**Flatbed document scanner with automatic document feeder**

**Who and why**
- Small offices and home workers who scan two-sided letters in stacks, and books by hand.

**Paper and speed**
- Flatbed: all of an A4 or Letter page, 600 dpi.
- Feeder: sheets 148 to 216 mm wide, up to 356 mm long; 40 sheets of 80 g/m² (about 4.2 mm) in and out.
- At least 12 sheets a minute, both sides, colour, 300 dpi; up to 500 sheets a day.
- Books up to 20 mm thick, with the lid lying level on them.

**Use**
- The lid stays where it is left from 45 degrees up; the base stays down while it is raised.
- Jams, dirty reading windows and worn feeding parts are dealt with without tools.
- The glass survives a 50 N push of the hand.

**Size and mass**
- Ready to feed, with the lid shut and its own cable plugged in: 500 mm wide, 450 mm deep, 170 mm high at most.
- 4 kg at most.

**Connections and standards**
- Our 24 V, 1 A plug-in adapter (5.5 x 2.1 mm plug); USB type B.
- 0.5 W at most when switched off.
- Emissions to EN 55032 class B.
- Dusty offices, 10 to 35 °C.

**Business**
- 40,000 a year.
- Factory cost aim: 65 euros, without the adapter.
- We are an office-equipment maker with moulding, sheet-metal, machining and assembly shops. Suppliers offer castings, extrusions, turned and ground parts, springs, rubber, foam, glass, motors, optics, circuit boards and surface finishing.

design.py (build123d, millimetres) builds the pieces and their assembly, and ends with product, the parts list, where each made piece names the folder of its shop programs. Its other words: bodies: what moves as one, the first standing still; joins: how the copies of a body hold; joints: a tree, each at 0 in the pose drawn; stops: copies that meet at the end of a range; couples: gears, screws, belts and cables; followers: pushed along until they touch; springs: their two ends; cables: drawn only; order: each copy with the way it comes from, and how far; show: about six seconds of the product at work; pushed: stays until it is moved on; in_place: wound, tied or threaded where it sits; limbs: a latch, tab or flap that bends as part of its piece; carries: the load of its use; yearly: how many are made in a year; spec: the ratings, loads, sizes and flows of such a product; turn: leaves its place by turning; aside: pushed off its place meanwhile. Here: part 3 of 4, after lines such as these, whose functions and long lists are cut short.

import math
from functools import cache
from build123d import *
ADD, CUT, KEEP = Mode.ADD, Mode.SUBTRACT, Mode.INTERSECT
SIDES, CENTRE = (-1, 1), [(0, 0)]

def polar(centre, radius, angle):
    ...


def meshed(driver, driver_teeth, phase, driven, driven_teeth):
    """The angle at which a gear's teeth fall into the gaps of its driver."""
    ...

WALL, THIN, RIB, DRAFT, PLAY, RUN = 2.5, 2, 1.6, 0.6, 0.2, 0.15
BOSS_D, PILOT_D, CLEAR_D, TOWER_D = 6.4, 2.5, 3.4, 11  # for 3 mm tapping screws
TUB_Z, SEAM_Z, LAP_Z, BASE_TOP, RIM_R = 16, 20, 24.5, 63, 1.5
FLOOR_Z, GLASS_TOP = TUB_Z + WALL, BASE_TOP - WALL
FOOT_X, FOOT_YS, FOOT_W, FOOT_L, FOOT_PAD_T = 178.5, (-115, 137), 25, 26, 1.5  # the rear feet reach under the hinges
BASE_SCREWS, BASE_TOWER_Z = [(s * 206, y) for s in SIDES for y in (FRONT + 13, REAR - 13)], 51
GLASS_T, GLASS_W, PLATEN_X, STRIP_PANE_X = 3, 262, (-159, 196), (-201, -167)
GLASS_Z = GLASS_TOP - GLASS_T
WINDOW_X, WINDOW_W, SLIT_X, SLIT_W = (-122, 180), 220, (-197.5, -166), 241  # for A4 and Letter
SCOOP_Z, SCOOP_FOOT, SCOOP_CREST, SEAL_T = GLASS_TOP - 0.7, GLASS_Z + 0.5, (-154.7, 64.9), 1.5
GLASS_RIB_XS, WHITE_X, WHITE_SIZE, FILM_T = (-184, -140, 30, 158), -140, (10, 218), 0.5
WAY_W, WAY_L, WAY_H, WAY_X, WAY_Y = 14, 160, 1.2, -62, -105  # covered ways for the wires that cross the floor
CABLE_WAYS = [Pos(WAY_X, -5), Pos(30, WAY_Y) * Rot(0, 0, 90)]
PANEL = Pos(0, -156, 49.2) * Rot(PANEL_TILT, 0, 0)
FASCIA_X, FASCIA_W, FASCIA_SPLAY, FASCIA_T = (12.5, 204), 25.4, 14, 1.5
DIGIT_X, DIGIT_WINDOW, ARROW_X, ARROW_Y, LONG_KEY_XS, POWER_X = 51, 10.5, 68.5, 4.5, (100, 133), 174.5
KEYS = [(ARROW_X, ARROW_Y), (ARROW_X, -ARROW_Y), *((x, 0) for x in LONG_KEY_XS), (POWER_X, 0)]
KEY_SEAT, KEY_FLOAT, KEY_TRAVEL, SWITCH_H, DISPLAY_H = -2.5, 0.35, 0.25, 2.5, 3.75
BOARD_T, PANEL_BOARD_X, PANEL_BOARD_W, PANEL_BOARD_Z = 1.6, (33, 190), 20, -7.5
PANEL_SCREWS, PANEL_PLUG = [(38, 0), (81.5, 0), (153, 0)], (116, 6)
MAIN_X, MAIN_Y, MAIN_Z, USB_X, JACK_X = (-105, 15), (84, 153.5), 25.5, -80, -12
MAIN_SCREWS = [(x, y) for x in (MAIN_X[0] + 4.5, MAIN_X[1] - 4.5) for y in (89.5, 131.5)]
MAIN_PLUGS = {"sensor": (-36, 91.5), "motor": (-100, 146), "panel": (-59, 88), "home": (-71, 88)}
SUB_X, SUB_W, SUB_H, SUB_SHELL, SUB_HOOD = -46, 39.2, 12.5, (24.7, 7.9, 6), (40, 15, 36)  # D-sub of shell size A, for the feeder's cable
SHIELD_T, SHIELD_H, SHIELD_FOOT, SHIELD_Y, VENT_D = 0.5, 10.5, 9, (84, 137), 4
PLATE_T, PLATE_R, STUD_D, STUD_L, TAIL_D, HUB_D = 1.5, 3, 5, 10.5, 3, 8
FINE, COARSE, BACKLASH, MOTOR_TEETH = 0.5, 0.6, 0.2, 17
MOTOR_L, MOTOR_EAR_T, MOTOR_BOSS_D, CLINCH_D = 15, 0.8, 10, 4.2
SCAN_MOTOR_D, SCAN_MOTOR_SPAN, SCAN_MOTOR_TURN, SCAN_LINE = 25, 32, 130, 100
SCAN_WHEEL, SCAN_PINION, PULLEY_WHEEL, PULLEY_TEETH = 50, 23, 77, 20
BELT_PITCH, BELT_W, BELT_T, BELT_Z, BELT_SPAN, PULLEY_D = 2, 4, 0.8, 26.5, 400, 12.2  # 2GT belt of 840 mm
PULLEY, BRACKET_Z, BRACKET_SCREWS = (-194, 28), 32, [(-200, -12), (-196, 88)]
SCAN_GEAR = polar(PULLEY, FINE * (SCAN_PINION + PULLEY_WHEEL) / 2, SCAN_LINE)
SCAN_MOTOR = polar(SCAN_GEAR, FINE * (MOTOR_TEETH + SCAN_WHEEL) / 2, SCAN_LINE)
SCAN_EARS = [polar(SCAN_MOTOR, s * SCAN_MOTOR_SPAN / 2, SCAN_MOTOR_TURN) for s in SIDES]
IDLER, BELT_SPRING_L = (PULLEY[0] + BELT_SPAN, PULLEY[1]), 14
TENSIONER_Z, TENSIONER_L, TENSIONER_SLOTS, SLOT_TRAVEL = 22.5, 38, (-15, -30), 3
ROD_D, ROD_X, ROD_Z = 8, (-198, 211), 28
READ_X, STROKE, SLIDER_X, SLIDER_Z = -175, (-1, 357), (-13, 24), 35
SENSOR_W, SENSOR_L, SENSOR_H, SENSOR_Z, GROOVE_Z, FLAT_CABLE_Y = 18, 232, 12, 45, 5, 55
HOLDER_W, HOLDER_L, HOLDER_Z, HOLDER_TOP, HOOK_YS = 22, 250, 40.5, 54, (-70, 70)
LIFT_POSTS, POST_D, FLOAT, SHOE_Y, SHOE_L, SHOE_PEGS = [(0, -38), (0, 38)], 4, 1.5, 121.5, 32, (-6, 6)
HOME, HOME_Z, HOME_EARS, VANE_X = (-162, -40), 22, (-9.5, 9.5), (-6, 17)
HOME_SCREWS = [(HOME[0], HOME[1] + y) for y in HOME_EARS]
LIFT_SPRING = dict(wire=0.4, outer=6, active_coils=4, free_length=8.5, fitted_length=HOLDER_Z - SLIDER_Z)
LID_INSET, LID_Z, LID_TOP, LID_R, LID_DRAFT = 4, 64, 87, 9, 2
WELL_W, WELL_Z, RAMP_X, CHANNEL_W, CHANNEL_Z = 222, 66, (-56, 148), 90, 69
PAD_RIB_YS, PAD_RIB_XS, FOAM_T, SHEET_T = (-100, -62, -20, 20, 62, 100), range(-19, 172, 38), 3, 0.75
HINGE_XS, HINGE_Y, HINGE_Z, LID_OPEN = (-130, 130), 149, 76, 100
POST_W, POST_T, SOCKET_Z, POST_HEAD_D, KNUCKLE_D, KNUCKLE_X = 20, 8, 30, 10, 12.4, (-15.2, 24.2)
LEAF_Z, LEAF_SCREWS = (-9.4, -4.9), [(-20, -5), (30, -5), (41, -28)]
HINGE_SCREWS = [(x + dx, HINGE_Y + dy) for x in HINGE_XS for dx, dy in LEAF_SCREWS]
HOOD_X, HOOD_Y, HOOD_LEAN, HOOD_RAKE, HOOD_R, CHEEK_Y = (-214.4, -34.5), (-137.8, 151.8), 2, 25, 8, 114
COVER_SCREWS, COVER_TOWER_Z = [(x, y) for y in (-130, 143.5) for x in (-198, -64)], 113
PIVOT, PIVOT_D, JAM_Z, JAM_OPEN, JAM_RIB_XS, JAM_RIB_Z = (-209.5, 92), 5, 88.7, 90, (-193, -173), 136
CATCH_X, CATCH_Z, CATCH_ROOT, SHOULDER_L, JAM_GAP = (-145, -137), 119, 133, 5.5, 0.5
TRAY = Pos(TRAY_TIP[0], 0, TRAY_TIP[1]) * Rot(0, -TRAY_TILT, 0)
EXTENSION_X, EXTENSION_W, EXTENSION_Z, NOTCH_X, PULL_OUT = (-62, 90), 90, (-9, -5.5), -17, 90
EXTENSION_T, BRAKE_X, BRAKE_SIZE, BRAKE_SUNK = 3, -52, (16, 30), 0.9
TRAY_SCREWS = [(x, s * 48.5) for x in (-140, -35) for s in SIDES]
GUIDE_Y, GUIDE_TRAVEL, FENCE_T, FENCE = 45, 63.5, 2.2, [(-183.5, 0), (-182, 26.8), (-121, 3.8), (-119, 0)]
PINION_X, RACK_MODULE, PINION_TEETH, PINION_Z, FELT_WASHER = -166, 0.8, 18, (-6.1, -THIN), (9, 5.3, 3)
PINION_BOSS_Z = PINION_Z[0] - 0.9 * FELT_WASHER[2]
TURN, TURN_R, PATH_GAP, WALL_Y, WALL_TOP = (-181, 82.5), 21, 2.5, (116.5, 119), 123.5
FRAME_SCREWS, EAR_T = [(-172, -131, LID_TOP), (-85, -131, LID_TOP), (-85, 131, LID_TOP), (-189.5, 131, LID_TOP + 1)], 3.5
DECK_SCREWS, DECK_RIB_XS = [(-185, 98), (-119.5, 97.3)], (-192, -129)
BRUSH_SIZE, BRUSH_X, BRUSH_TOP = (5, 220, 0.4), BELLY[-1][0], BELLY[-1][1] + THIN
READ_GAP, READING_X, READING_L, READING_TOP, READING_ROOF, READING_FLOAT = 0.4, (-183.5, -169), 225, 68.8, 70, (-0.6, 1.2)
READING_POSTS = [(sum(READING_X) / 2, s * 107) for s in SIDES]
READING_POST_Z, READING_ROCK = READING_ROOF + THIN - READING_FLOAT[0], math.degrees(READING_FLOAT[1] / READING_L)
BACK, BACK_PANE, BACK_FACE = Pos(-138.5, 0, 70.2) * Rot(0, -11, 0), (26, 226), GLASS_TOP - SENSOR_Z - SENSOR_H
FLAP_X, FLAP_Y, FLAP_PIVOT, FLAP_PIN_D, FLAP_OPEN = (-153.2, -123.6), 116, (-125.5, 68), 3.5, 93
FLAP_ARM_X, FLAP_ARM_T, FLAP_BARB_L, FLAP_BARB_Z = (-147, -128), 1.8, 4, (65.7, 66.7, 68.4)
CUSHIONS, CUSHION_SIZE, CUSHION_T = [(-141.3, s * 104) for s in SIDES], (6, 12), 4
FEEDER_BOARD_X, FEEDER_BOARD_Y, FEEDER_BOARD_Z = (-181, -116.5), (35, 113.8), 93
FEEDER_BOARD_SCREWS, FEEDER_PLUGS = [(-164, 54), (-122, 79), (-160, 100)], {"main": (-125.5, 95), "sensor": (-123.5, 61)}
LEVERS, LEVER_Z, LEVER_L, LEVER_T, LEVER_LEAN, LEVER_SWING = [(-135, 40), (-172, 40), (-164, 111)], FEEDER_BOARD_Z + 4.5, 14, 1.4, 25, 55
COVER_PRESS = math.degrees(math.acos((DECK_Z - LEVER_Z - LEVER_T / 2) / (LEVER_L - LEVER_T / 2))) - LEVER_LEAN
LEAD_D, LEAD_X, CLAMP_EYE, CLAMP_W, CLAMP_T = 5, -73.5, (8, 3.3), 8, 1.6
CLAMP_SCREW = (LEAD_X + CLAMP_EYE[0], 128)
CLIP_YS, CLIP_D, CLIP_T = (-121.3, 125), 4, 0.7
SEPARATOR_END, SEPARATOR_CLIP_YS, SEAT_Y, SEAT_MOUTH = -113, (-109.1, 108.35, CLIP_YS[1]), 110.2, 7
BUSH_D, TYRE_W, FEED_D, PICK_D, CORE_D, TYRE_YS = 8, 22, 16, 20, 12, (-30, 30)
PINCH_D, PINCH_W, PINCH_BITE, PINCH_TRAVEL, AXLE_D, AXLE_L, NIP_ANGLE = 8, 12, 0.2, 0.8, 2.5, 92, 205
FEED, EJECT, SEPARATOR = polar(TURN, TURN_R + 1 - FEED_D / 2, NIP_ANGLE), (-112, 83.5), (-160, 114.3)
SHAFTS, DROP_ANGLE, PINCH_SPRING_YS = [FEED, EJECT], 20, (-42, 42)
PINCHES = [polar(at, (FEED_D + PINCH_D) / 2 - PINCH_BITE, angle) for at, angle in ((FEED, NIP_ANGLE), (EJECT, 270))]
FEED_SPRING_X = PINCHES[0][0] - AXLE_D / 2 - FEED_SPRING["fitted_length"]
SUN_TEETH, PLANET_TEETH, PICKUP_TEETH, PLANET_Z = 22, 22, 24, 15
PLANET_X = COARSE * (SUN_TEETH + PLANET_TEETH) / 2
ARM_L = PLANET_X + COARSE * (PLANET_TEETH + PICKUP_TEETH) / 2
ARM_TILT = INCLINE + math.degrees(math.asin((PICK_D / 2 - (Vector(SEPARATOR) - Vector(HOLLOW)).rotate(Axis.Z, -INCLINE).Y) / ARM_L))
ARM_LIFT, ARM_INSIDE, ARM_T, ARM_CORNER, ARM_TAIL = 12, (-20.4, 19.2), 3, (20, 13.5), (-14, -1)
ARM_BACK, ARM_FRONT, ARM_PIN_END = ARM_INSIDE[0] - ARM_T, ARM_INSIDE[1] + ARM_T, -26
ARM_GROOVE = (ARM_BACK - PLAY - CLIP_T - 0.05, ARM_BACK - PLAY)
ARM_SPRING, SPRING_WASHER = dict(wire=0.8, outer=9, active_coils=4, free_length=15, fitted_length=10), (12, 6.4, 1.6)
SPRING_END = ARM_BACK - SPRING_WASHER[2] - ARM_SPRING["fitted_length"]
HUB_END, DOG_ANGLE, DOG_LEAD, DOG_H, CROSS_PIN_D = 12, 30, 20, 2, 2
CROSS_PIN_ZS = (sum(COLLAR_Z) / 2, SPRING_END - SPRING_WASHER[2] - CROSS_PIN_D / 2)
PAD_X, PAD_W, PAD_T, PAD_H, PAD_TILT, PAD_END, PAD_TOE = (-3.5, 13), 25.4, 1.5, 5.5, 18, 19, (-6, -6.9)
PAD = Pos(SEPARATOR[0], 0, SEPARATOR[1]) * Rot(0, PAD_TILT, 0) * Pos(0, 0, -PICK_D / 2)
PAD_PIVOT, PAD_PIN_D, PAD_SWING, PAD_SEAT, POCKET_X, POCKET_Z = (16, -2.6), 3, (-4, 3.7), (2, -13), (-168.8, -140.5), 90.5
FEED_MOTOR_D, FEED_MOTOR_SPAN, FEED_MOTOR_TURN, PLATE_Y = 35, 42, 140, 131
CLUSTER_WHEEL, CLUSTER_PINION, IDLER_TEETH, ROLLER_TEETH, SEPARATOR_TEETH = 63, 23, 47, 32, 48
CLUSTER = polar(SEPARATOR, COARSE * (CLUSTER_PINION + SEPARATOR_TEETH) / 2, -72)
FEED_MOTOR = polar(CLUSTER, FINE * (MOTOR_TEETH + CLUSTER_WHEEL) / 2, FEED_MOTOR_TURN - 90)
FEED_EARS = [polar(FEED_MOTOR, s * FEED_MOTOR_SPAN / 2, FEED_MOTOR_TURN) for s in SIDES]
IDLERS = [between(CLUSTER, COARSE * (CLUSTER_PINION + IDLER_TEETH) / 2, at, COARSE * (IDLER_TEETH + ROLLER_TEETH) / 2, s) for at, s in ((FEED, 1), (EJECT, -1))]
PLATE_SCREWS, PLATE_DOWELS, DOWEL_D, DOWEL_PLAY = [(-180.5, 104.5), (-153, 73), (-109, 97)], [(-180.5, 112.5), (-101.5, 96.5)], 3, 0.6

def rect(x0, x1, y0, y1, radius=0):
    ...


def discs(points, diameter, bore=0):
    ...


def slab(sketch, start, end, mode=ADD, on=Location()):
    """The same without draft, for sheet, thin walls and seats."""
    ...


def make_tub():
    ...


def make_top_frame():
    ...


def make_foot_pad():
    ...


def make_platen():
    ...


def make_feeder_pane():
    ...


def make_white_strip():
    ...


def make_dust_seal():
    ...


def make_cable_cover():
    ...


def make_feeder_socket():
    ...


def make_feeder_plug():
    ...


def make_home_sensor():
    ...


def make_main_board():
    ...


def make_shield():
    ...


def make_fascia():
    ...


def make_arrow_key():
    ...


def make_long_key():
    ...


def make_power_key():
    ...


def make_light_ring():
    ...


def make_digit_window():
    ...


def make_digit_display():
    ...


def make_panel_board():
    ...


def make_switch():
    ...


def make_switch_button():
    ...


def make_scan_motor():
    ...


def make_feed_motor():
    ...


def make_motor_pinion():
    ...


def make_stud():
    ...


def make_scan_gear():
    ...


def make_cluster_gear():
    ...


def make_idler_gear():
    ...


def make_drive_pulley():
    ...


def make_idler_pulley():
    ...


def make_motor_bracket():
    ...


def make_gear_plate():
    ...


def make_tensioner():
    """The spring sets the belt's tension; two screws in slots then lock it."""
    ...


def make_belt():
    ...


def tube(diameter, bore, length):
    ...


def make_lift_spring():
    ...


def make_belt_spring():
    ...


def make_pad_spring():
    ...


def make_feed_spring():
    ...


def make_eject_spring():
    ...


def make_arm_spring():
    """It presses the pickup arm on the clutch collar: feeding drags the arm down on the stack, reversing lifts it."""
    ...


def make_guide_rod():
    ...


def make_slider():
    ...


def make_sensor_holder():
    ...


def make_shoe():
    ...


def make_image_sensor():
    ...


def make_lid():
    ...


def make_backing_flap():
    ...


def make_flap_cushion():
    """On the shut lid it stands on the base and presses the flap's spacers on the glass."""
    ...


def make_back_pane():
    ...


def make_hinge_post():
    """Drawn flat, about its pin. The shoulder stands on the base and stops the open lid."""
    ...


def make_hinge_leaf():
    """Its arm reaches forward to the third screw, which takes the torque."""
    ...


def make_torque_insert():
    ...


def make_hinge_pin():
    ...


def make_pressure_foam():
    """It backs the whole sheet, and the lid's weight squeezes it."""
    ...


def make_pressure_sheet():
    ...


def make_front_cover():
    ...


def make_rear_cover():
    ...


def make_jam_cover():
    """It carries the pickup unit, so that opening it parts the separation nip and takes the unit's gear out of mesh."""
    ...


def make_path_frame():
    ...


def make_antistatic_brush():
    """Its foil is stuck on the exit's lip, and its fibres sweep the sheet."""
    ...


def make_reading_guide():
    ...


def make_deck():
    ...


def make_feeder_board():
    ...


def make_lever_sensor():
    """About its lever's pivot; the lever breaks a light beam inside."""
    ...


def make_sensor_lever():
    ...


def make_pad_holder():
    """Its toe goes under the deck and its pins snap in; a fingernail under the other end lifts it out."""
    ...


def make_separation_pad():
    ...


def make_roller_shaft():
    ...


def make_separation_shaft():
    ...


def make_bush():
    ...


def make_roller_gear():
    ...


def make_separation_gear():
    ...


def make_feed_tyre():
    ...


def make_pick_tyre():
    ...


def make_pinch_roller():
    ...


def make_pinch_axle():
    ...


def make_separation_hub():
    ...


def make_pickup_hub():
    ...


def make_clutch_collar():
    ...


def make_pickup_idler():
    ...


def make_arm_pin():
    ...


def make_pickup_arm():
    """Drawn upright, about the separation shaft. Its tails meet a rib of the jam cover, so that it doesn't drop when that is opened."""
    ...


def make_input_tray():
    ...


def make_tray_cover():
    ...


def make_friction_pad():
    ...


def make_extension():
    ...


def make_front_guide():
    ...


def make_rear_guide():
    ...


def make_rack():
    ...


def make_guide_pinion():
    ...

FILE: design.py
def make_friction_washer():
    return tube(*FELT_WASHER)


# Standard parts
def pan_screw(diameter, length, head_d, head_h):
    with BuildPart() as screw:
        slab(discs(CENTRE, head_d), 0, head_h)
        fillet(screw.edges().group_by(Axis.Z)[-1], head_h / 2)
        slab(discs(CENTRE, diameter), 0, -length)
    return screw.part


def make_e_clip():
    with BuildPart() as clip:
        slab(discs(CENTRE, 9, CLIP_D), 0, CLIP_T)
        slab(rect(0, 5, -1.6, 1.6), 0, CLIP_T, CUT)
    return clip.part

def make_clinch_nut():
    with BuildPart() as nut:
        slab(discs(CENTRE, 6.3, 3), 0, 1.5)
        slab(discs(CENTRE, CLINCH_D, 3), 0, -0.9)
    return nut.part


def make_cross_pin():
    with BuildPart() as pin:  # as its hole has closed it
        slab(discs(CENTRE, CROSS_PIN_D + 0.04, 1.2), -CORE_D / 2, CORE_D / 2)
        slab(rect(0, CROSS_PIN_D, -0.1, 0.1), -CORE_D / 2, CORE_D / 2, CUT)
    return pin.part


def make_cable_clamp():
    with BuildPart() as clamp:
        slab(rect(-CLAMP_W / 2, CLAMP_W / 2, -CLAMP_W / 2, CLAMP_EYE[0]), 0, CLAMP_T)
        for diameter, mode in ((LEAD_D + CLAMP_T, ADD), (LEAD_D, CUT)):
            slab(discs([CLAMP_EYE], diameter), -CLAMP_W / 2, CLAMP_W / 2, mode, Plane.YZ.location)
        slab(discs(CENTRE, CLEAR_D), 0, CLAMP_T, CUT)
    return clamp.part


def axle(at, y=0, turn=0):
    """The place of a piece whose z runs toward the front through (x, z)."""
    return Pos(at[0], y, at[1]) * Rot(90, 0, 0) * Rot(0, 0, turn)


def hung(at, z=BRACKET_Z, turn=0):
    """The place of a piece whose z points down through (x, y)."""
    return Pos(*at, z) * Rot(0, 0, turn) * Rot(180, 0, 0)


FLIP, ALONG = Rot(180, 0, 0), Rot(0, 90, 0)
CLAMP = Pos(*CLAMP_SCREW, LID_TOP) * Rot(0, 0, 90)
SUB = Pos(SUB_X, MAIN_Y[1], MAIN_Z + BOARD_T + SUB_H / 2)

PLANET, PICKUP = (polar(SEPARATOR, reach, ARM_TILT) for reach in (PLANET_X, ARM_L))
SCAN_GEAR_TURN = meshed(SCAN_MOTOR, MOTOR_TEETH, 0, SCAN_GEAR, SCAN_WHEEL)
PULLEY_TURN = meshed(SCAN_GEAR, SCAN_PINION, SCAN_GEAR_TURN, PULLEY, PULLEY_WHEEL)
CLUSTER_TURN = meshed(FEED_MOTOR, MOTOR_TEETH, 0, CLUSTER, CLUSTER_WHEEL)
IDLER_TURNS = [meshed(CLUSTER, CLUSTER_PINION, CLUSTER_TURN, at, IDLER_TEETH) for at in IDLERS]
ROLLER_TURNS = [meshed(idler, IDLER_TEETH, turn, at, ROLLER_TEETH) for idler, turn, at in zip(IDLERS, IDLER_TURNS, SHAFTS)]
SUN_TURN = meshed(CLUSTER, CLUSTER_PINION, CLUSTER_TURN, SEPARATOR, SEPARATOR_TEETH)
PLANET_TURN = meshed(SEPARATOR, SUN_TEETH, SUN_TURN, PLANET, PLANET_TEETH)
PICKUP_TURN = meshed(PLANET, PLANET_TEETH, PLANET_TURN, PICKUP, PICKUP_TEETH)

if __name__ == "__main__":
    long_screw, short_screw, small_screw = pan_screw(3, 10, 5.7, 2.5), pan_screw(3, 8, 5.7, 2.5), pan_screw(2.2, 6.5, 4.2, 1.8)
    motor_screw, stud, strip, sensor = pan_screw(3, 4, 5.6, 2.4), make_stud(), make_white_strip(), make_image_sensor()
    sun, cover_z, washer = axle(SEPARATOR, 0, SUN_TURN), EXTENSION_Z[0] - PLAY, tube(9, 3.2, 0.8)
    assembly = Compound(children=[
        Location() * make_tub(),  # Tub-1
        *[Pos(s * FOOT_X, y) * make_foot_pad() for s in SIDES for y in FOOT_YS],  # Foot pad
        Location() * make_top_frame(),  # Top frame-1
        *[hung(at, BASE_TOWER_Z - WALL) * long_screw for at in BASE_SCREWS],  # Base screw
        Pos(sum(PLATEN_X) / 2, 0, GLASS_Z) * make_platen(),  # Platen glass-1
        Pos(sum(STRIP_PANE_X) / 2, 0, GLASS_Z) * make_feeder_pane(),  # Feeder glass-1
        Pos(STRIP_PANE_X[1], 0, (SCOOP_FOOT + SCOOP_Z) / 2) * ALONG * make_dust_seal(),  # Dust seal-1
        *[way * Pos(0, 0, FLOOR_Z + WAY_H) * make_cable_cover() for way in CABLE_WAYS],  # Cable cover
        Pos(*HOME, HOME_Z) * make_home_sensor(),  # Home sensor-1
        *[Pos(*at, HOME_Z + 2) * small_screw for at in HOME_SCREWS],  # Home screw
        SUB * make_feeder_socket(),  # Feeder socket-1
        SUB * make_feeder_plug(),  # Feeder plug-1
        CLAMP * make_cable_clamp(),  # Cable clamp-1
        CLAMP * Pos(0, 0, CLAMP_T) * long_screw,  # Clamp screw-1
        *[place * strip for place in (Pos(WHITE_X, 0, GLASS_TOP), BACK * Pos(0, 0, -READ_GAP - FILM_T))],  # White strip
        Pos(0, 0, MAIN_Z) * make_main_board(),  # Main board-1
        Pos(0, 0, MAIN_Z + BOARD_T) * make_shield(),  # Shield-1
        *[Pos(*at, MAIN_Z + BOARD_T + SHIELD_T) * long_screw for at in MAIN_SCREWS],  # Shield screw
        PANEL * make_fascia(),  # Fascia-1
        *[PANEL * Pos(*at) * Rot(0, 0, turn) * make_arrow_key() for at, turn in zip(KEYS, (0, 180))],  # Arrow key
        *[PANEL * Pos(x, 0) * make_long_key() for x in LONG_KEY_XS],  # Long key
        PANEL * Pos(POWER_X, 0) * make_power_key(),  # Power key-1
        PANEL * Pos(POWER_X, 0) * make_light_ring(),  # Light ring-1
        PANEL * Pos(DIGIT_X, 0, -FASCIA_T - FILM_T) * make_digit_window(),  # Digit window-1
        PANEL * Pos(0, 0, PANEL_BOARD_Z - BOARD_T) * make_panel_board(),  # Panel board-1
        PANEL * Pos(DIGIT_X, 0, PANEL_BOARD_Z) * make_digit_display(),  # Digit display-1
        *[PANEL * Pos(*at, PANEL_BOARD_Z) * make_switch() for at in KEYS],  # Switch
        *[PANEL * Pos(*at, PANEL_BOARD_Z) * make_switch_button() for at in KEYS],  # Switch button
        *[PANEL * hung(at, PANEL_BOARD_Z - BOARD_T) * small_screw for at in PANEL_SCREWS],  # Panel screw
        Pos(0, 0, BRACKET_Z) * make_motor_bracket(),  # Motor bracket-1
        *[hung(at) * make_clinch_nut() for at in SCAN_EARS],  # Clinch nut
        *[Pos(*at, BRACKET_Z + PLATE_T) * long_screw for at in BRACKET_SCREWS],  # Bracket screw
        hung(SCAN_MOTOR, BRACKET_Z + PLATE_T, SCAN_MOTOR_TURN) * make_scan_motor(),  # Scan motor-1
        hung(SCAN_MOTOR, BRACKET_Z + PLATE_T) * make_motor_pinion(),  # Scan motor pinion-1
        *[Pos(*at, BRACKET_Z + PLATE_T + MOTOR_EAR_T) * motor_screw for at in SCAN_EARS],  # Motor screw
        hung(SCAN_GEAR, turn=SCAN_GEAR_TURN) * make_scan_gear(),  # Scan gear-1
        hung(PULLEY, turn=PULLEY_TURN) * make_drive_pulley(),  # Drive pulley-1
        *[place * stud for place in (hung(SCAN_GEAR), hung(PULLEY), Pos(*IDLER, TENSIONER_Z + PLATE_T))],  # Stud
        Pos(*IDLER, TENSIONER_Z) * make_tensioner(),  # Tensioner-1
        Pos(*IDLER, TENSIONER_Z + PLATE_T) * make_idler_pulley(),  # Idler pulley-1
        *[Pos(IDLER[0] + x, IDLER[1], TENSIONER_Z + PLATE_T) * small_screw for x in TENSIONER_SLOTS],  # Tensioner screw
        Pos(IDLER[0] - TENSIONER_L - BELT_SPRING_L, IDLER[1], TENSIONER_Z + PLATE_T / 2) * ALONG * make_belt_spring(),  # Belt spring-1
        Pos(PULLEY[0] + BELT_SPAN / 2, PULLEY[1], BELT_Z) * make_belt(),  # Belt-1
        Pos(ROD_X[0], 0, ROD_Z) * ALONG * make_guide_rod(),  # Guide rod-1
        Pos(READ_X, 0) * make_slider(),  # Slider-1
        *[Pos(READ_X, y, SLIDER_Z) * make_lift_spring() for _, y in LIFT_POSTS],  # Lift spring
        Pos(READ_X, 0) * make_sensor_holder(),  # Sensor holder-1
        *[Pos(READ_X, s * SHOE_Y, HOLDER_TOP) * make_shoe() for s in SIDES],  # Shoe
        *[place * sensor for place in (Pos(READ_X, 0, SENSOR_Z), BACK * hung((0, 0), BACK_FACE + SENSOR_H))],  # Image sensor
        Location() * make_lid(),  # Lid-1
        Pos(sum(WINDOW_X) / 2, 0, GLASS_TOP + SHEET_T) * make_pressure_foam(),  # Pressure foam-1
        Pos(sum(WINDOW_X) / 2, 0, GLASS_TOP) * make_pressure_sheet(),  # Pressure sheet-1
        *[Pos(x, HINGE_Y, HINGE_Z) * Plane.YZ.location * make_hinge_post() for x in HINGE_XS],  # Hinge post
        *[Pos(x, HINGE_Y, HINGE_Z) * make_hinge_leaf() for x in HINGE_XS],  # Hinge leaf
        *[Pos(x, HINGE_Y, HINGE_Z) * Plane.YZ.location * make_torque_insert() for x in HINGE_XS],  # Torque insert
        *[Pos(x, HINGE_Y, HINGE_Z) * Plane.YZ.location * make_hinge_pin() for x in HINGE_XS],  # Hinge pin
        *[hung(at, HINGE_Z + LEAF_Z[0]) * pan_screw(3, 12, 5.7, 2.5) for at in HINGE_SCREWS],  # Hinge screw
        Location() * make_front_cover(),  # Front cover-1
        Location() * make_rear_cover(),  # Rear cover-1
        *[hung(at, COVER_TOWER_Z - WALL) * long_screw for at in COVER_SCREWS],  # Cover screw
        Location() * make_jam_cover(),  # Jam cover-1
        Location() * make_path_frame(),  # Path frame-1
        *[Pos(x, y, z + EAR_T) * long_screw for x, y, z in FRAME_SCREWS],  # Frame screw
        Pos(BRUSH_X, 0, BRUSH_TOP - BRUSH_SIZE[0] / 2) * ALONG * make_antistatic_brush(),  # Antistatic brush-1
        Location() * make_reading_guide(),  # Reading guide-1
        *[Pos(*at, READING_ROOF - LIFT_SPRING["fitted_length"]) * make_lift_spring() for at in READING_POSTS],  # Lift spring
        *[Pos(*at, READING_POST_Z) * washer for at in READING_POSTS],  # Washer
        *[Pos(*at, READING_POST_Z + 0.8) * small_screw for at in READING_POSTS],  # Guide screw
        BACK * make_back_pane(),  # Back glass-1
        Location() * make_backing_flap(),  # Backing flap-1
        *[Pos(*at, WELL_Z - CUSHION_T) * make_flap_cushion() for at in CUSHIONS],  # Flap cushion
        Location() * make_deck(),  # Deck-1
        *[axle(at, s * WALL_Y[1]) * Rot(90 + 90 * s, 0, 0) * long_screw for s in SIDES for at in DECK_SCREWS],  # Deck screw
        Pos(0, 0, FEEDER_BOARD_Z - BOARD_T) * make_feeder_board(),  # Feeder board-1
        *[hung(at, FEEDER_BOARD_Z - BOARD_T) * short_screw for at in FEEDER_BOARD_SCREWS],  # Board screw
        *[axle((x, LEVER_Z), y) * make_lever_sensor() for x, y in LEVERS],  # Lever sensor
        *[axle((x, LEVER_Z), y, 90 + LEVER_LEAN + turn) * make_sensor_lever() for (x, y), turn in zip(LEVERS, (0, 0, COVER_PRESS))],  # Sensor lever
        PAD * Pos(PAD_SEAT[0], 0, PAD_SEAT[1]) * make_pad_spring(),  # Pad spring-1
        PAD * make_pad_holder(),  # Pad holder-1
        PAD * Pos(sum(PAD_X) / 2, 0, -PAD_T) * make_separation_pad(),  # Separation pad-1
        *[axle(at, 0, turn) * make_roller_shaft() for at, turn in zip(SHAFTS, ROLLER_TURNS)],  # Roller shaft
        *[axle(at, PLATE_Y, turn) * make_roller_gear() for at, turn in zip(SHAFTS, ROLLER_TURNS)],  # Roller gear
        *[axle(at, y + TYRE_W / 2) * make_feed_tyre() for at in (FEED, EJECT) for y in TYRE_YS],  # Feed tyre
        *[axle(at, s * WALL_Y[1]) * Rot(90 + 90 * s, 0, 0) * make_bush() for s in SIDES for at in SHAFTS],  # Bush
        *[axle(SEPARATOR, s * SEAT_Y) * Rot(90 - 90 * s, 0, 0) * make_bush() for s in SIDES],  # Bush
        *[axle(at, y + CLIP_T) * make_e_clip() for y in CLIP_YS for at in SHAFTS],  # E-clip
        *[axle(SEPARATOR, y + CLIP_T) * make_e_clip() for y in SEPARATOR_CLIP_YS],  # E-clip
        *[axle(at, y) * make_pinch_roller() for at in PINCHES for y in TYRE_YS],  # Pinch roller
        *[axle(at, AXLE_L / 2) * make_pinch_axle() for at in PINCHES],  # Pinch axle
        *[Pos(FEED_SPRING_X, y, PINCHES[0][1]) * ALONG * make_feed_spring() for y in PINCH_SPRING_YS],  # Feed spring
        *[Pos(EJECT[0], y, WELL_Z) * make_eject_spring() for y in PINCH_SPRING_YS],  # Eject spring
        sun * make_separation_shaft(),  # Separation shaft-1
        axle(SEPARATOR, PLATE_Y, SUN_TURN) * make_separation_gear(),  # Separation gear-1
        sun * make_clutch_collar(),  # Clutch collar-1
        *[sun * Pos(0, 0, z) * ALONG * make_cross_pin() for z in CROSS_PIN_ZS],  # Cross pin
        sun * Pos(0, 0, SPRING_END) * make_arm_spring(),  # Arm spring-1
        *[sun * Pos(0, 0, z) * FLIP * tube(*SPRING_WASHER) for z in (SPRING_END, ARM_BACK)],  # Thrust washer
        sun * make_separation_hub(),  # Separation hub-1
        axle(PICKUP, 0, PICKUP_TURN) * make_pickup_hub(),  # Pickup hub-1
        *[axle(at, TYRE_W / 2) * make_pick_tyre() for at in (SEPARATOR, PICKUP)],  # Pick tyre
        axle(PLANET, 0, PLANET_TURN) * make_pickup_idler(),  # Pickup idler-1

        Pos(SEPARATOR[0], 0, SEPARATOR[1]) * Rot(0, -ARM_TILT, 0) * make_pickup_arm(),  # Pickup arm-1
        *[axle(at) * make_arm_pin() for at in (PLANET, PICKUP)],  # Arm pin
        *[axle(at, CLIP_T - ARM_GROOVE[1], -90) * make_e_clip() for at in (PLANET, PICKUP)],  # E-clip
        axle((0, 0), PLATE_Y + PLATE_T) * make_gear_plate(),  # Gear plate-1
        *[axle(at, PLATE_Y) * make_clinch_nut() for at in FEED_EARS],  # Clinch nut
        *[axle(at, PLATE_Y + PLATE_T) * FLIP * long_screw for at in PLATE_SCREWS],  # Plate screw
        axle(FEED_MOTOR, PLATE_Y + PLATE_T, FEED_MOTOR_TURN) * make_feed_motor(),  # Feed motor-1
        axle(FEED_MOTOR, PLATE_Y + PLATE_T) * make_motor_pinion(),  # Feed motor pinion-1
        *[axle(at, PLATE_Y + PLATE_T + MOTOR_EAR_T) * FLIP * motor_screw for at in FEED_EARS],  # Motor screw
        axle(CLUSTER, PLATE_Y, CLUSTER_TURN) * make_cluster_gear(),  # Cluster gear-1
        *[axle(at, PLATE_Y, turn) * make_idler_gear() for at, turn in zip(IDLERS, IDLER_TURNS)],  # Idler gear
        *[axle(at, PLATE_Y) * stud for at in (CLUSTER, *IDLERS)],  # Stud
        TRAY * make_input_tray(),  # Input tray-1
        TRAY * make_extension(),  # Extension-1
        TRAY * Pos(0, 0, cover_z) * make_tray_cover(),  # Tray cover-1
        TRAY * Pos(BRAKE_X, 0, cover_z - BRAKE_SUNK) * make_friction_pad(),  # Friction pad-1
        *[TRAY * hung(at, cover_z - THIN) * small_screw for at in TRAY_SCREWS],  # Tray screw
        TRAY * make_front_guide(),  # Front guide-1
        TRAY * make_rear_guide(),  # Rear guide-1
        *[TRAY * Pos(PINION_X, 0, -THIN - PLAY) * Rot(0, 0, turn) * make_rack() for turn in (180, 0)],  # Rack
        TRAY * Pos(PINION_X, 0) * make_guide_pinion(),  # Guide pinion-1
        TRAY * hung((PINION_X, 0), PINION_BOSS_Z) * FLIP * make_friction_washer(),  # Friction washer-1
        TRAY * hung((PINION_X, 0), PINION_BOSS_Z) * washer,  # Washer-3
        TRAY * hung((PINION_X, 0), PINION_BOSS_Z - 0.8) * small_screw,  # Pinion screw-1
    ])


def made(material, finish, *names, **more):
    return {name: {"folder": name.lower().replace(" ", "_"), "material": material, "finish": finish, **more} for name in names}


def bought(what, *names, **more):
    return {name: {"bought": what, **more} for name in names}


def copies(name, last, first=1):
    return [f"{name}-{k}" for k in range(first, last + 1)]


def spot(place, *point):
    return list((place * Pos(*point)).position)


def joint(kind, moves, on, at, axis, span=None, **more):
    return {"name": moves, "type": kind, "on": on, "moves": moves, "at": list(at), "axis": list(axis), **({"range": list(span)} if span else {}), **more}


def spindle(moves, at, y=0, on="lid", span=None, **more):
    return joint("hinge", moves, on, (at[0], y, at[1]), FORE, span, **more)


def gears(follows, drive, ratio, *pair):
    return {"follows": follows, "drive": drive, "ratio": ratio, "between": list(pair)}


def harness(cores, pitch, finish, spreads, *points):
    """Cores side by side; spreads gives the way across them at each point."""
    return [{"d": pitch, "finish": finish, "through": [[body, list(Vector(at) + Vector(way) * pitch * (k - (cores - 1) / 2))] for way, (body, *at) in zip(spreads, points)]}
            for k in range(cores)]


def put(names, way, travel=30):
    return {"put": [names] if isinstance(names, str) else names, "from": list(way), "travel": travel}


def group(name, first, *steps):
    return {"group": name, "steps": [{"put": [first]}, *steps]}


UP, DOWN, FORE, AFT, LEFT, RIGHT = (0, 0, 1), (0, 0, -1), (0, -1, 0), (0, 1, 0), (-1, 0, 0), (1, 0, 0)
FACE, TRAY_UP = Plane(PANEL).z_dir, Plane(TRAY).z_dir
BLACK, WHITE, GREY, NATURAL = "#1e1e20 plastic", "#f1f1f2 plastic", "#cfcfcf plastic", "#eeeade plastic"
KEY_COPIES = {"up key": "Arrow key-1", "down key": "Arrow key-2", "cancel key": "Long key-1", "scan key": "Long key-2", "power key": "Power key-1"}
LEVER_NAMES, AXLE_NAMES = ("loaded lever", "edge lever", "cover lever"), ("feed axle", "eject axle")
RACK_RATIO, BELT_RATIO = math.radians(RACK_MODULE * PINION_TEETH / 2), BELT_PITCH * PULLEY_TEETH / 360
SCAN_RATIO = BELT_RATIO * MOTOR_TEETH / SCAN_WHEEL * SCAN_PINION / PULLEY_WHEEL
GEAR_Y, PLUG_Z, WIRE_Z, LEAD_Z = PLATE_Y - STUD_L / 2, MAIN_Z + BOARD_T + 5, FLOOR_Z + 0.5, LID_TOP + CLAMP_EYE[1]
LEAD_LOOP = [*[("base", *spot(SUB, 0, SUB_HOOD[2] + dy, 0)) for dy in (-1, 8.5)], ("base", -54, 217, 34), ("base", -69, 224, 37), ("base", -89, 215, 48),
             ("base", -92, 204, 58), *[("lid", LEAD_X, y, LEAD_Z) for y in (161, HOOD_Y[1], 140)]]

product = {
    "name": "Flatbed document scanner with automatic document feeder",
    "yearly": 40000,
    "pieces": {
        **made("ABS", BLACK, "Tub", "Lid", "Front cover", "Rear cover", "Jam cover", "Sensor holder", "Pad holder", "Backing flap"),
        **made("ABS V0", WHITE, "Top frame"),
        **made("ABS", WHITE, "Input tray", "Tray cover", "Reading guide"),
        **made("ABS", GREY, "Arrow key", "Long key", "Power key", "Front guide", "Rear guide", "Rack"),
        **made("PC-ABS", BLACK, "Path frame", "Deck", "Pickup arm"),
        **made("PA6-GF30", BLACK, "Hinge leaf"),
        **made("ABS", "#141418 plastic", "Fascia"),
        **made("PC", "white plastic", "Light ring"),
        **made("PC", "clear", "Digit window"),
        **made("PC", "#6e6b68 smoked clear plastic", "Extension"),
        **made("acetal (POM)", NATURAL, "Slider", "Shoe", "Drive pulley", "Idler pulley", "Idler gear", "Separation gear", "Bush",
               "Pinch roller", "Separation hub", "Pickup hub", "Clutch collar", "Guide pinion"),
        **made("acetal (POM)", BLACK, "Hinge post"),
        **made("PA6", NATURAL, "Scan gear", "Cluster gear", "Roller gear", "Pickup idler"),
        **made("rubber EPDM", "dark grey rubber", "Feed tyre", "Pick tyre"),
        **made("cork", "cork", "Separation pad"),
        **made("rubber", "black rubber", "Foot pad"),
        **made("foam", "black foam", "Pressure foam", "Dust seal", "Flap cushion"),
        **made("felt", "grey felt", "Friction pad", "Friction washer"),
        **made("PET", "white plastic", "White strip", "Pressure sheet", "Cable cover"),
        **made("galvanised steel DX51D", "zinc steel", "Motor bracket", "Gear plate", "Tensioner", "Shield"),
        **made("cold-heading steel C10C", "nickel", "Stud", set=True),
        **made("cold-heading steel C10C", "nickel", "Arm pin"),
        **made("free-cutting steel 11SMnPb30", "nickel", "Roller shaft", "Separation shaft"),
        **made("hardened shaft steel", "steel", "Guide rod"),
        **made("stainless steel 304", "stainless steel", "Lift spring", "Belt spring", "Pad spring", "Arm spring", "Feed spring", "Eject spring"),
        **made("stainless spring steel 301", "stainless steel", "Pinch axle"),
        **made("FR4", "green", "Main board", "Feeder board"),  # the controller's firmware is left out
        **made("FR4", "black", "Panel board"),
        **bought("float glass 355 x 262 x 3, edges ground", "Platen glass", material="glass", finish="clear"),
        **bought("float glass 34 x 262 x 3, edges ground", "Feeder glass", material="glass", finish="clear"),
        **bought("float glass 26 x 226 x 3, edges ground", "Back glass", material="glass", finish="clear"),
        **bought("photo-interrupter with a sprung paper lever, 0.005 N, 3.3 V 10 mA", "Lever sensor", "Sensor lever", finish="black plastic"),
        **bought("slot photo-interrupter with leads, 3.3 V 10 mA", "Home sensor", finish="black plastic"),
        **bought("D-sub socket DA-26, right angle, for a board", "Feeder socket", finish="black plastic", grams=10),
        **bought("D-sub plug DA-26, straight outlet, moulded on its cable", "Feeder plug", finish="black plastic", grams=20),
        **bought("contact image sensor, A4, 600 dpi, 232 x 18 x 12, 3.3 V 0.5 W", "Image sensor", finish="dark grey plastic", grams=50),
        **bought("stepper motor PM25, 7.5 degrees, 24 V 3 W, 20 ohm, with pinion", "Scan motor", finish="zinc steel", grams=32),
        **bought("stepper motor PM25, 7.5 degrees, 24 V 3 W, 20 ohm, with pinion", "Scan motor pinion", finish="brass", material="brass"),
        **bought("stepper motor PM35, 3.75 degrees, 24 V 5 W, 10 ohm, with pinion and socket", "Feed motor", finish="zinc steel", grams=75),
        **bought("stepper motor PM35, 3.75 degrees, 24 V 5 W, 10 ohm, with pinion and socket", "Feed motor pinion", finish="brass", material="brass"),
        **bought("toothed belt 2GT, 840 long, 4 wide", "Belt", material="rubber", finish="black rubber"),
        **bought("tactile switch 4.2 x 3.2 x 2.5, 1.6 N, 12 V 50 mA", "Switch", "Switch button", finish="black plastic"),
        **bought("seven-segment LED display 6.9 x 10 x 3.75, red, 2 V 5 mA", "Digit display", finish="grey plastic", inside="white plastic"),
        **bought("TAPPING 3x10", "Base screw", "Shield screw", "Bracket screw", "Clamp screw", "Cover screw", "Frame screw", "Deck screw", "Plate screw"),
        **bought("TAPPING 3x12", "Hinge screw"),
        **bought("TAPPING 3x8", "Board screw"),
        **bought("TAPPING 2.2x6.5", "Panel screw", "Tensioner screw", "Tray screw", "Pinion screw", "Home screw", "Guide screw"),
        **bought("ISO7045 M3x4", "Motor screw"),  # with a thread-locking patch
        **bought("CLINCH M3", "Clinch nut"),
        **bought("friction hinge insert 8 x 14 with keyed barrel and flatted shaft, 0.9 Nm closing and 0.6 Nm opening, easing to 0.3 Nm over the last 5 degrees",
                 "Torque insert", "Hinge pin", material="steel", finish="steel"),
        **bought("slotted pin ISO 8752, 2 x 12", "Cross pin", material="steel", finish="blackened steel"),
        **bought("DIN6799 4", "E-clip"),
        **bought("ISO7089 M6", "Thrust washer"),
        **bought("large washer ISO 7093, 3.2 x 9 x 0.8", "Washer", material="steel", finish="zinc steel"),
        **bought("antistatic brush strip 220 x 5, carbon fibre on adhesive foil, with a ground lead", "Antistatic brush", finish="dark grey plastic", grams=1),
        **bought("P-clip for a 5 mm cable", "Cable clamp", material="PA6", finish=NATURAL),
    },
    "bodies": {
        "base": ["Tub-1"],
        **{name: [cap, f"Switch button-{k}"] for k, (name, cap) in enumerate(KEY_COPIES.items(), 1)},
        "scan motor": ["Scan motor pinion-1"], "scan gear": ["Scan gear-1"], "drive pulley": ["Drive pulley-1"], "idler pulley": ["Idler pulley-1"],
        "carriage": ["Slider-1", *copies("Lift spring", 2)],
        "head": ["Sensor holder-1", "Image sensor-1", *copies("Shoe", 2)],
        "posts": copies("Hinge post", 2) + copies("Hinge pin", 2),
        "lid": ["Lid-1", "Pressure foam-1", "Pressure sheet-1", "Front cover-1", "Rear cover-1", "Path frame-1", "Deck-1", "Feeder board-1",
                "Image sensor-2", "Back glass-1", "Pad spring-1", "Gear plate-1", "Feed motor-1", "Input tray-1", "Tray cover-1", "Friction pad-1",
                "Friction washer-1", "Washer-3", "Pinion screw-1", "Antistatic brush-1", *copies("Hinge leaf", 2), *copies("Torque insert", 2), *copies("Hinge screw", 6),
                *copies("Cover screw", 4), *copies("Frame screw", 4), *copies("Deck screw", 4), *copies("Board screw", 3), *copies("Bush", 4),
                *copies("Feed spring", 2), *copies("Eject spring", 2), *copies("Lift spring", 4, 3), *copies("Lever sensor", 3), *copies("Plate screw", 3),
                *copies("Motor screw", 4, 3), *copies("Stud", 6, 4), *copies("Tray screw", 4), *copies("Clinch nut", 4, 3), "Cable clamp-1", "Clamp screw-1"],
        "jam cover": ["Jam cover-1", *copies("Bush", 6, 5)],
        "reading guide": ["Reading guide-1", *copies("Washer", 2), *copies("Guide screw", 2)],
        "backing flap": ["Backing flap-1", "White strip-2", *copies("Flap cushion", 2)],
        **{name: [f"Sensor lever-{k}"] for k, name in enumerate(LEVER_NAMES, 1)},
        "feed axle": ["Pinch axle-1"], "eject axle": ["Pinch axle-2"],
        "feed motor": ["Feed motor pinion-1"], "cluster": ["Cluster gear-1"], "feed idler": ["Idler gear-1"], "eject idler": ["Idler gear-2"],
        "feed roller": ["Roller shaft-1", "Roller gear-1", *copies("Feed tyre", 2), "E-clip-1", "E-clip-3"],
        "eject roller": ["Roller shaft-2", "Roller gear-2", *copies("Feed tyre", 4, 3), "E-clip-2", "E-clip-4"],
        "separation shaft": ["Separation shaft-1", "Separation gear-1", "Clutch collar-1", "Arm spring-1", "Thrust washer-1", *copies("Cross pin", 2),
                             *copies("E-clip", 7, 5)],
        "separation roller": ["Separation hub-1", "Pick tyre-1"],
        "pickup arm": ["Pickup arm-1", "Thrust washer-2", *copies("Arm pin", 2), *copies("E-clip", 9, 8)],
        "pickup idler": ["Pickup idler-1"], "pickup roller": ["Pickup hub-1", "Pick tyre-2"],
        "pad": ["Pad holder-1", "Separation pad-1"],
        **{f"pinch {k}": [f"Pinch roller-{k}"] for k in range(1, 5)},
        "extension": ["Extension-1"], "front guide": ["Front guide-1", "Rack-1"], "rear guide": ["Rear guide-1", "Rack-2"], "guide pinion": ["Guide pinion-1"],
    },
    "joins": [  # every glue is a double-sided tape or an adhesive backing
        *[[pad, "Tub-1", "glue"] for pad in copies("Foot pad", 4) + copies("Cable cover", 2)],
        *[[piece, "Top frame-1", "glue"] for piece in ("Platen glass-1", "Feeder glass-1", "Fascia-1")],
        ["White strip-1", "Platen glass-1", "glue"], *[[piece, "Path frame-1", "glue"] for piece in ("Back glass-1", "Antistatic brush-1")],
        *[[piece, "Backing flap-1", "glue"] for piece in ("White strip-2", *copies("Flap cushion", 2))],
        ["Light ring-1", "Fascia-1", "glue"], ["Digit window-1", "Fascia-1", "glue"],
        ["Dust seal-1", "Feeder glass-1", "glue"],
        ["Feeder socket-1", "Main board-1", "solder"], ["Feeder plug-1", "Feeder socket-1", "press"],
        *[[sensor, "Feeder board-1", "solder"] for sensor in copies("Lever sensor", 3)],
        *[[part, "Panel board-1", "solder"] for part in ("Digit display-1", *copies("Switch", 5))],
        *[[stud, plate, "stake"] for stud, plate in zip(copies("Stud", 6), ["Motor bracket-1"] * 2 + ["Tensioner-1"] + ["Gear plate-1"] * 3)],
        *[[f"Clinch nut-{k}", "Motor bracket-1" if k < 3 else "Gear plate-1", "press"] for k in range(1, 5)],
        ["Image sensor-1", "Sensor holder-1", "snap"],
        *[["Pressure foam-1", on, "glue"] for on in ("Lid-1", "Pressure sheet-1")],
        *[[f"{piece}-{k}", f"{seat}-{k}", "press"] for k in (1, 2) for piece, seat in (("Hinge pin", "Hinge post"), ("Torque insert", "Hinge leaf"))],
        *[[bush, "Jam cover-1", "snap"] for bush in copies("Bush", 6, 5)], ["Pad holder-1", "Deck-1", "snap"],
        *[[f"Feed tyre-{k}", f"Roller shaft-{(k + 1) // 2}", "press"] for k in range(1, 5)],
        ["Pick tyre-1", "Separation hub-1", "press"], ["Pick tyre-2", "Pickup hub-1", "press"],
        *[[pin, "Separation shaft-1", "press"] for pin in copies("Cross pin", 2)],
        ["Separation pad-1", "Pad holder-1", "glue"], ["Friction pad-1", "Tray cover-1", "glue"],
        ["Rack-1", "Front guide-1", "weld"], ["Rack-2", "Rear guide-1", "weld"],  # ultrasonic; the ridges that melt are left off
    ],
    "joints": [
        *[joint("slide", name, "base", spot(PANEL, *at), -FACE, (-KEY_FLOAT, KEY_TRAVEL)) for name, at in zip(KEY_COPIES, KEYS)],
        joint("hinge", "scan motor", "base", (*SCAN_MOTOR, BRACKET_Z), UP, [x / SCAN_RATIO for x in STROKE]),
        *[joint("hinge", name, "base", (*at, BELT_Z), UP) for name, at in (("scan gear", SCAN_GEAR), ("drive pulley", PULLEY), ("idler pulley", IDLER))],
        joint("slide", "carriage", "base", (READ_X, 0, ROD_Z), RIGHT, STROKE),
        joint("slide", "head", "carriage", (READ_X, 0, HOLDER_Z), UP, (-FLOAT, 0)),  # it also rolls about the rod until both shoes bear
        joint("slide", "posts", "base", (0, HINGE_Y, BASE_TOP), UP, (0, BASE_TOP - SOCKET_Z), comes_out=True),
        joint("hinge", "lid", "posts", (0, HINGE_Y, HINGE_Z), LEFT, (0, LID_OPEN), holds_by=["Torque insert-1", "Hinge pin-1"]),
        spindle("jam cover", PIVOT, span=(0, JAM_OPEN), holds_by=["Jam cover-1", "Front cover-1"]),
        *[spindle(name, at, GEAR_Y) for name, at in zip(("feed motor", "cluster", "feed idler", "eject idler"), (FEED_MOTOR, CLUSTER, *IDLERS))],
        *[spindle(name, at) for name, at in zip(("feed roller", "eject roller"), SHAFTS)],
        spindle("separation shaft", SEPARATOR, on="jam cover"),
        spindle("pickup arm", SEPARATOR, on="jam cover", span=(0, ARM_LIFT), holds_by=["Clutch collar-1", "Pickup arm-1"]),
        *[spindle(name, at, -HUB_END, "pickup arm") for name, at in (("separation roller", SEPARATOR), ("pickup idler", PLANET), ("pickup roller", PICKUP))],
        joint("hinge", "pad", "lid", spot(PAD, PAD_PIVOT[0], 0, PAD_PIVOT[1]), AFT, PAD_SWING),
        {**joint("turn-slide", "reading guide", "lid", (READ_X, 0, READING_ROOF), UP, about=list(RIGHT)),  # it rocks until both feet bear
         "range": {"slide": list(READING_FLOAT), "turn": [-READING_ROCK, READING_ROCK]}},
        spindle("backing flap", FLAP_PIVOT, span=(0, FLAP_OPEN), after={"lid": LID_OPEN}, holds_by=["Backing flap-1", "Lid-1"]),
        *[spindle(name, (x, LEVER_Z), y, span=(-turn, LEVER_SWING - turn)) for name, (x, y), turn in zip(LEVER_NAMES, LEVERS, (0, 0, COVER_PRESS))],
        *[joint("slide", name, "lid", (x, 0, z), way, (-PINCH_TRAVEL, 0)) for name, (x, z), way in zip(AXLE_NAMES, PINCHES, (RIGHT, UP))],
        *[spindle(f"pinch {2 * i + j + 1}", at, y, AXLE_NAMES[i]) for i, at in enumerate(PINCHES) for j, y in enumerate(TYRE_YS)],
        joint("slide", "extension", "lid", spot(TRAY, BRAKE_X, 0, EXTENSION_Z[1]), Plane(TRAY).x_dir, (-PULL_OUT, 0), holds_by=["Friction pad-1", "Extension-1"]),
        joint("hinge", "guide pinion", "lid", spot(TRAY, PINION_X, 0, PINION_Z[1]), TRAY_UP, (0, GUIDE_TRAVEL / RACK_RATIO), holds_by=["Friction washer-1", "Guide pinion-1"]),
        *[joint("slide", name, "lid", spot(TRAY, PINION_X, s * GUIDE_Y, 0), (0, s, 0), (0, GUIDE_TRAVEL)) for name, s in (("front guide", -1), ("rear guide", 1))],
    ],

    "limbs": [
        *[{"name": name, "of": "Jam cover-1", "box": [[CATCH_X[0], s * CHEEK_Y - 4, CATCH_Z - 5], [CATCH_X[1], s * CHEEK_Y + 4, CATCH_ROOT]],
           "at": [sum(CATCH_X) / 2, s * (CHEEK_Y - 1.8), CATCH_ROOT], "axis": [-s, 0, 0], "range": [0, 6]} for name, s in (("front catch", -1), ("rear catch", 1))],
        *[{"name": name, "of": "Backing flap-1", "box": [[FLAP_ARM_X[0] - 1, s * FLAP_Y - 2.4, BASE_TOP], [FLAP_ARM_X[1] - 0.5, s * FLAP_Y + 2.4, FLAP_PIVOT[1] + 1]],
           "at": [FLAP_ARM_X[1] - 0.5, s * (FLAP_Y - FLAP_ARM_T / 2), WELL_Z], "axis": [0, 0, s], "range": [0, 4]} for name, s in (("front barb", -1), ("rear barb", 1))],
    ],
    "stops": [{"joint": name, "at": at, "between": pair} for name, at, *pair in [
        *[(name, -KEY_FLOAT, cap, "Light ring-1" if name == "power key" else "Fascia-1") for name, cap in KEY_COPIES.items()],
        *[(name, KEY_TRAVEL, f"Switch button-{k}", f"Switch-{k}") for k, name in enumerate(KEY_COPIES, 1)],
        *[("carriage", at, "Slider-1", "Tub-1") for at in STROKE],
        ("head", 0, "Shoe-1", "Feeder glass-1"), ("head", -FLOAT, "Image sensor-1", "Slider-1"),
        ("posts", 0, "Hinge post-1", "Top frame-1"), ("lid", 0, "Lid-1", "Top frame-1"), ("lid", LID_OPEN, "Lid-1", "Hinge post-1"),
        ("jam cover", 0, "Jam cover-1", "Deck-1"), ("jam cover", JAM_OPEN, "Jam cover-1", "Deck-1"),
        ("pickup arm", 0, "Pick tyre-2", "Deck-1"), ("pickup arm", ARM_LIFT, "Pickup arm-1", "Jam cover-1"),
        *[("pad", at, "Pad holder-1", "Deck-1") for at in PAD_SWING],
        ("reading guide.slide", READING_FLOAT[0], "Washer-1", "Path frame-1"), ("reading guide.slide", READING_FLOAT[1], "Reading guide-1", "Path frame-1"),
        ("backing flap", 0, "Backing flap-1", "Back glass-1"), ("backing flap", FLAP_OPEN, "Backing flap-1", "Lid-1"),
        *[(name, -PINCH_TRAVEL, f"Pinch axle-{k}", "Lid-1") for k, name in enumerate(AXLE_NAMES, 1)],
        *[(name, 0, f"Pinch roller-{2 * k}", f"Feed tyre-{2 * k}") for k, name in enumerate(AXLE_NAMES, 1)],
        *[("extension", at, "Extension-1", "Input tray-1") for at in (-PULL_OUT, 0)],
        *[(name, at, f"{name.capitalize()}-1", "Input tray-1") for name in ("front guide", "rear guide") for at in (0, GUIDE_TRAVEL)],
    ]],
    "couples": [
        gears("scan gear", "scan motor", -MOTOR_TEETH / SCAN_WHEEL, "Scan gear-1", "Scan motor pinion-1"),
        gears("drive pulley", "scan gear", -SCAN_PINION / PULLEY_WHEEL, "Drive pulley-1", "Scan gear-1"),
        {"follows": "idler pulley", "drive": "drive pulley", "between": ["Idler pulley-1", "Drive pulley-1"], "belt": "Belt-1"},
        {**gears("carriage", "drive pulley", BELT_RATIO, "Slider-1", "Drive pulley-1"), "belt": "Belt-1"},
        gears("cluster", "feed motor", -MOTOR_TEETH / CLUSTER_WHEEL, "Cluster gear-1", "Feed motor pinion-1"),
        *[gears(f"{name} idler", "cluster", -CLUSTER_PINION / IDLER_TEETH, f"Idler gear-{k}", "Cluster gear-1") for k, name in ((1, "feed"), (2, "eject"))],
        *[gears(f"{name} roller", f"{name} idler", -IDLER_TEETH / ROLLER_TEETH, f"Roller gear-{k}", f"Idler gear-{k}") for k, name in ((1, "feed"), (2, "eject"))],
        gears("separation shaft", "cluster", -CLUSTER_PINION / SEPARATOR_TEETH, "Separation gear-1", "Cluster gear-1"),
        gears("pickup idler", "separation roller", -SUN_TEETH / PLANET_TEETH, "Pickup idler-1", "Separation hub-1"),
        gears("pickup roller", "pickup idler", -PLANET_TEETH / PICKUP_TEETH, "Pickup hub-1", "Pickup idler-1"),
        *[{"follows": f"pinch {k}", "drive": "feed roller" if k < 3 else "eject roller", "between": [f"Pinch roller-{k}", f"Feed tyre-{k}"], "friction": True}
          for k in range(1, 5)],
        *[gears(name, "guide pinion", RACK_RATIO, f"Rack-{k}", "Guide pinion-1") for k, name in ((1, "front guide"), (2, "rear guide"))],
    ],
    "followers": [{"joint": "separation roller", "between": ["Separation hub-1", "Clutch collar-1"], "pushed": True},
                  {"joint": "pad", "between": ["Separation pad-1", "Pick tyre-1"], "toward": 1},
                  {"joint": "reading guide.slide", "between": ["Reading guide-1", "Feeder glass-1"], "toward": -1},
                  {"joint": "cover lever", "between": ["Sensor lever-3", "Jam cover-1"], "toward": -1},
                  *[{"joint": limb, "between": [limb, on], "toward": -1}
                    for limb, on in (("front catch", "Front cover-1"), ("rear catch", "Rear cover-1"), ("front barb", "Lid-1"), ("rear barb", "Lid-1"))]],
    "springs": [
        *[{"copy": f"Lift spring-{k}", "from": ["carriage", [READ_X, y, SLIDER_Z]], "to": ["head", [READ_X, y, HOLDER_Z]]} for k, (_, y) in enumerate(LIFT_POSTS, 1)],
        *[{"copy": f"Lift spring-{k}", "from": ["lid", [*at, READING_ROOF]], "to": ["reading guide", [*at, READING_ROOF - LIFT_SPRING["fitted_length"]]]}
          for k, at in enumerate(READING_POSTS, 3)],
        *[{"copy": f"Feed spring-{k}", "from": ["lid", [FEED_SPRING_X, y, PINCHES[0][1]]], "to": ["feed axle", [PINCHES[0][0] - AXLE_D / 2, y, PINCHES[0][1]]]}
          for k, y in enumerate(PINCH_SPRING_YS, 1)],
        *[{"copy": f"Eject spring-{k}", "from": ["lid", [EJECT[0], y, WELL_Z]], "to": ["eject axle", [EJECT[0], y, PINCHES[1][1] - AXLE_D / 2]]}
          for k, y in enumerate(PINCH_SPRING_YS, 1)],
        {"copy": "Pad spring-1", "from": ["lid", spot(PAD, PAD_SEAT[0], 0, PAD_SEAT[1])], "to": ["pad", spot(PAD, PAD_SEAT[0], 0, -PAD_T - RIB)]},
        {"copy": "Arm spring-1", "from": ["separation shaft", spot(axle(SEPARATOR), 0, 0, SPRING_END)],
         "to": ["pickup arm", spot(axle(SEPARATOR), 0, 0, ARM_BACK - SPRING_WASHER[2])]},
    ],
    "cables": [
        # The carriage's flat cable is taped to the floor at its fold, and rolls in a loop from there
        *harness(12, 1, "white plastic", [RIGHT] * 2 + [AFT] * 6, ("base", MAIN_PLUGS["sensor"][0], MAIN_Y[0] + 2, PLUG_Z - 4), ("base", -35, 70, 22),
                 ("base", -18, FLAT_CABLE_Y, 21), ("base", 22, FLAT_CABLE_Y, 21), ("base", 30, FLAT_CABLE_Y, 27),
                 ("head", READ_X + 20, FLAT_CABLE_Y, 35), ("head", READ_X, FLAT_CABLE_Y, HOLDER_Z - 1), ("head", READ_X, FLAT_CABLE_Y, SENSOR_Z)),
        *harness(4, 1.5, "grey plastic", [RIGHT] * 7, ("base", MAIN_PLUGS["motor"][0] + 3, MAIN_PLUGS["motor"][1], PLUG_Z), ("base", -107, 146, 34),
                 ("base", -118, 139, 23), ("base", -140, 112, 22), ("base", -200, 102, 30), ("base", SCAN_MOTOR[0], 92, 42),
                 ("base", SCAN_MOTOR[0], SCAN_MOTOR[1] + SCAN_MOTOR_D / 2, 42)),
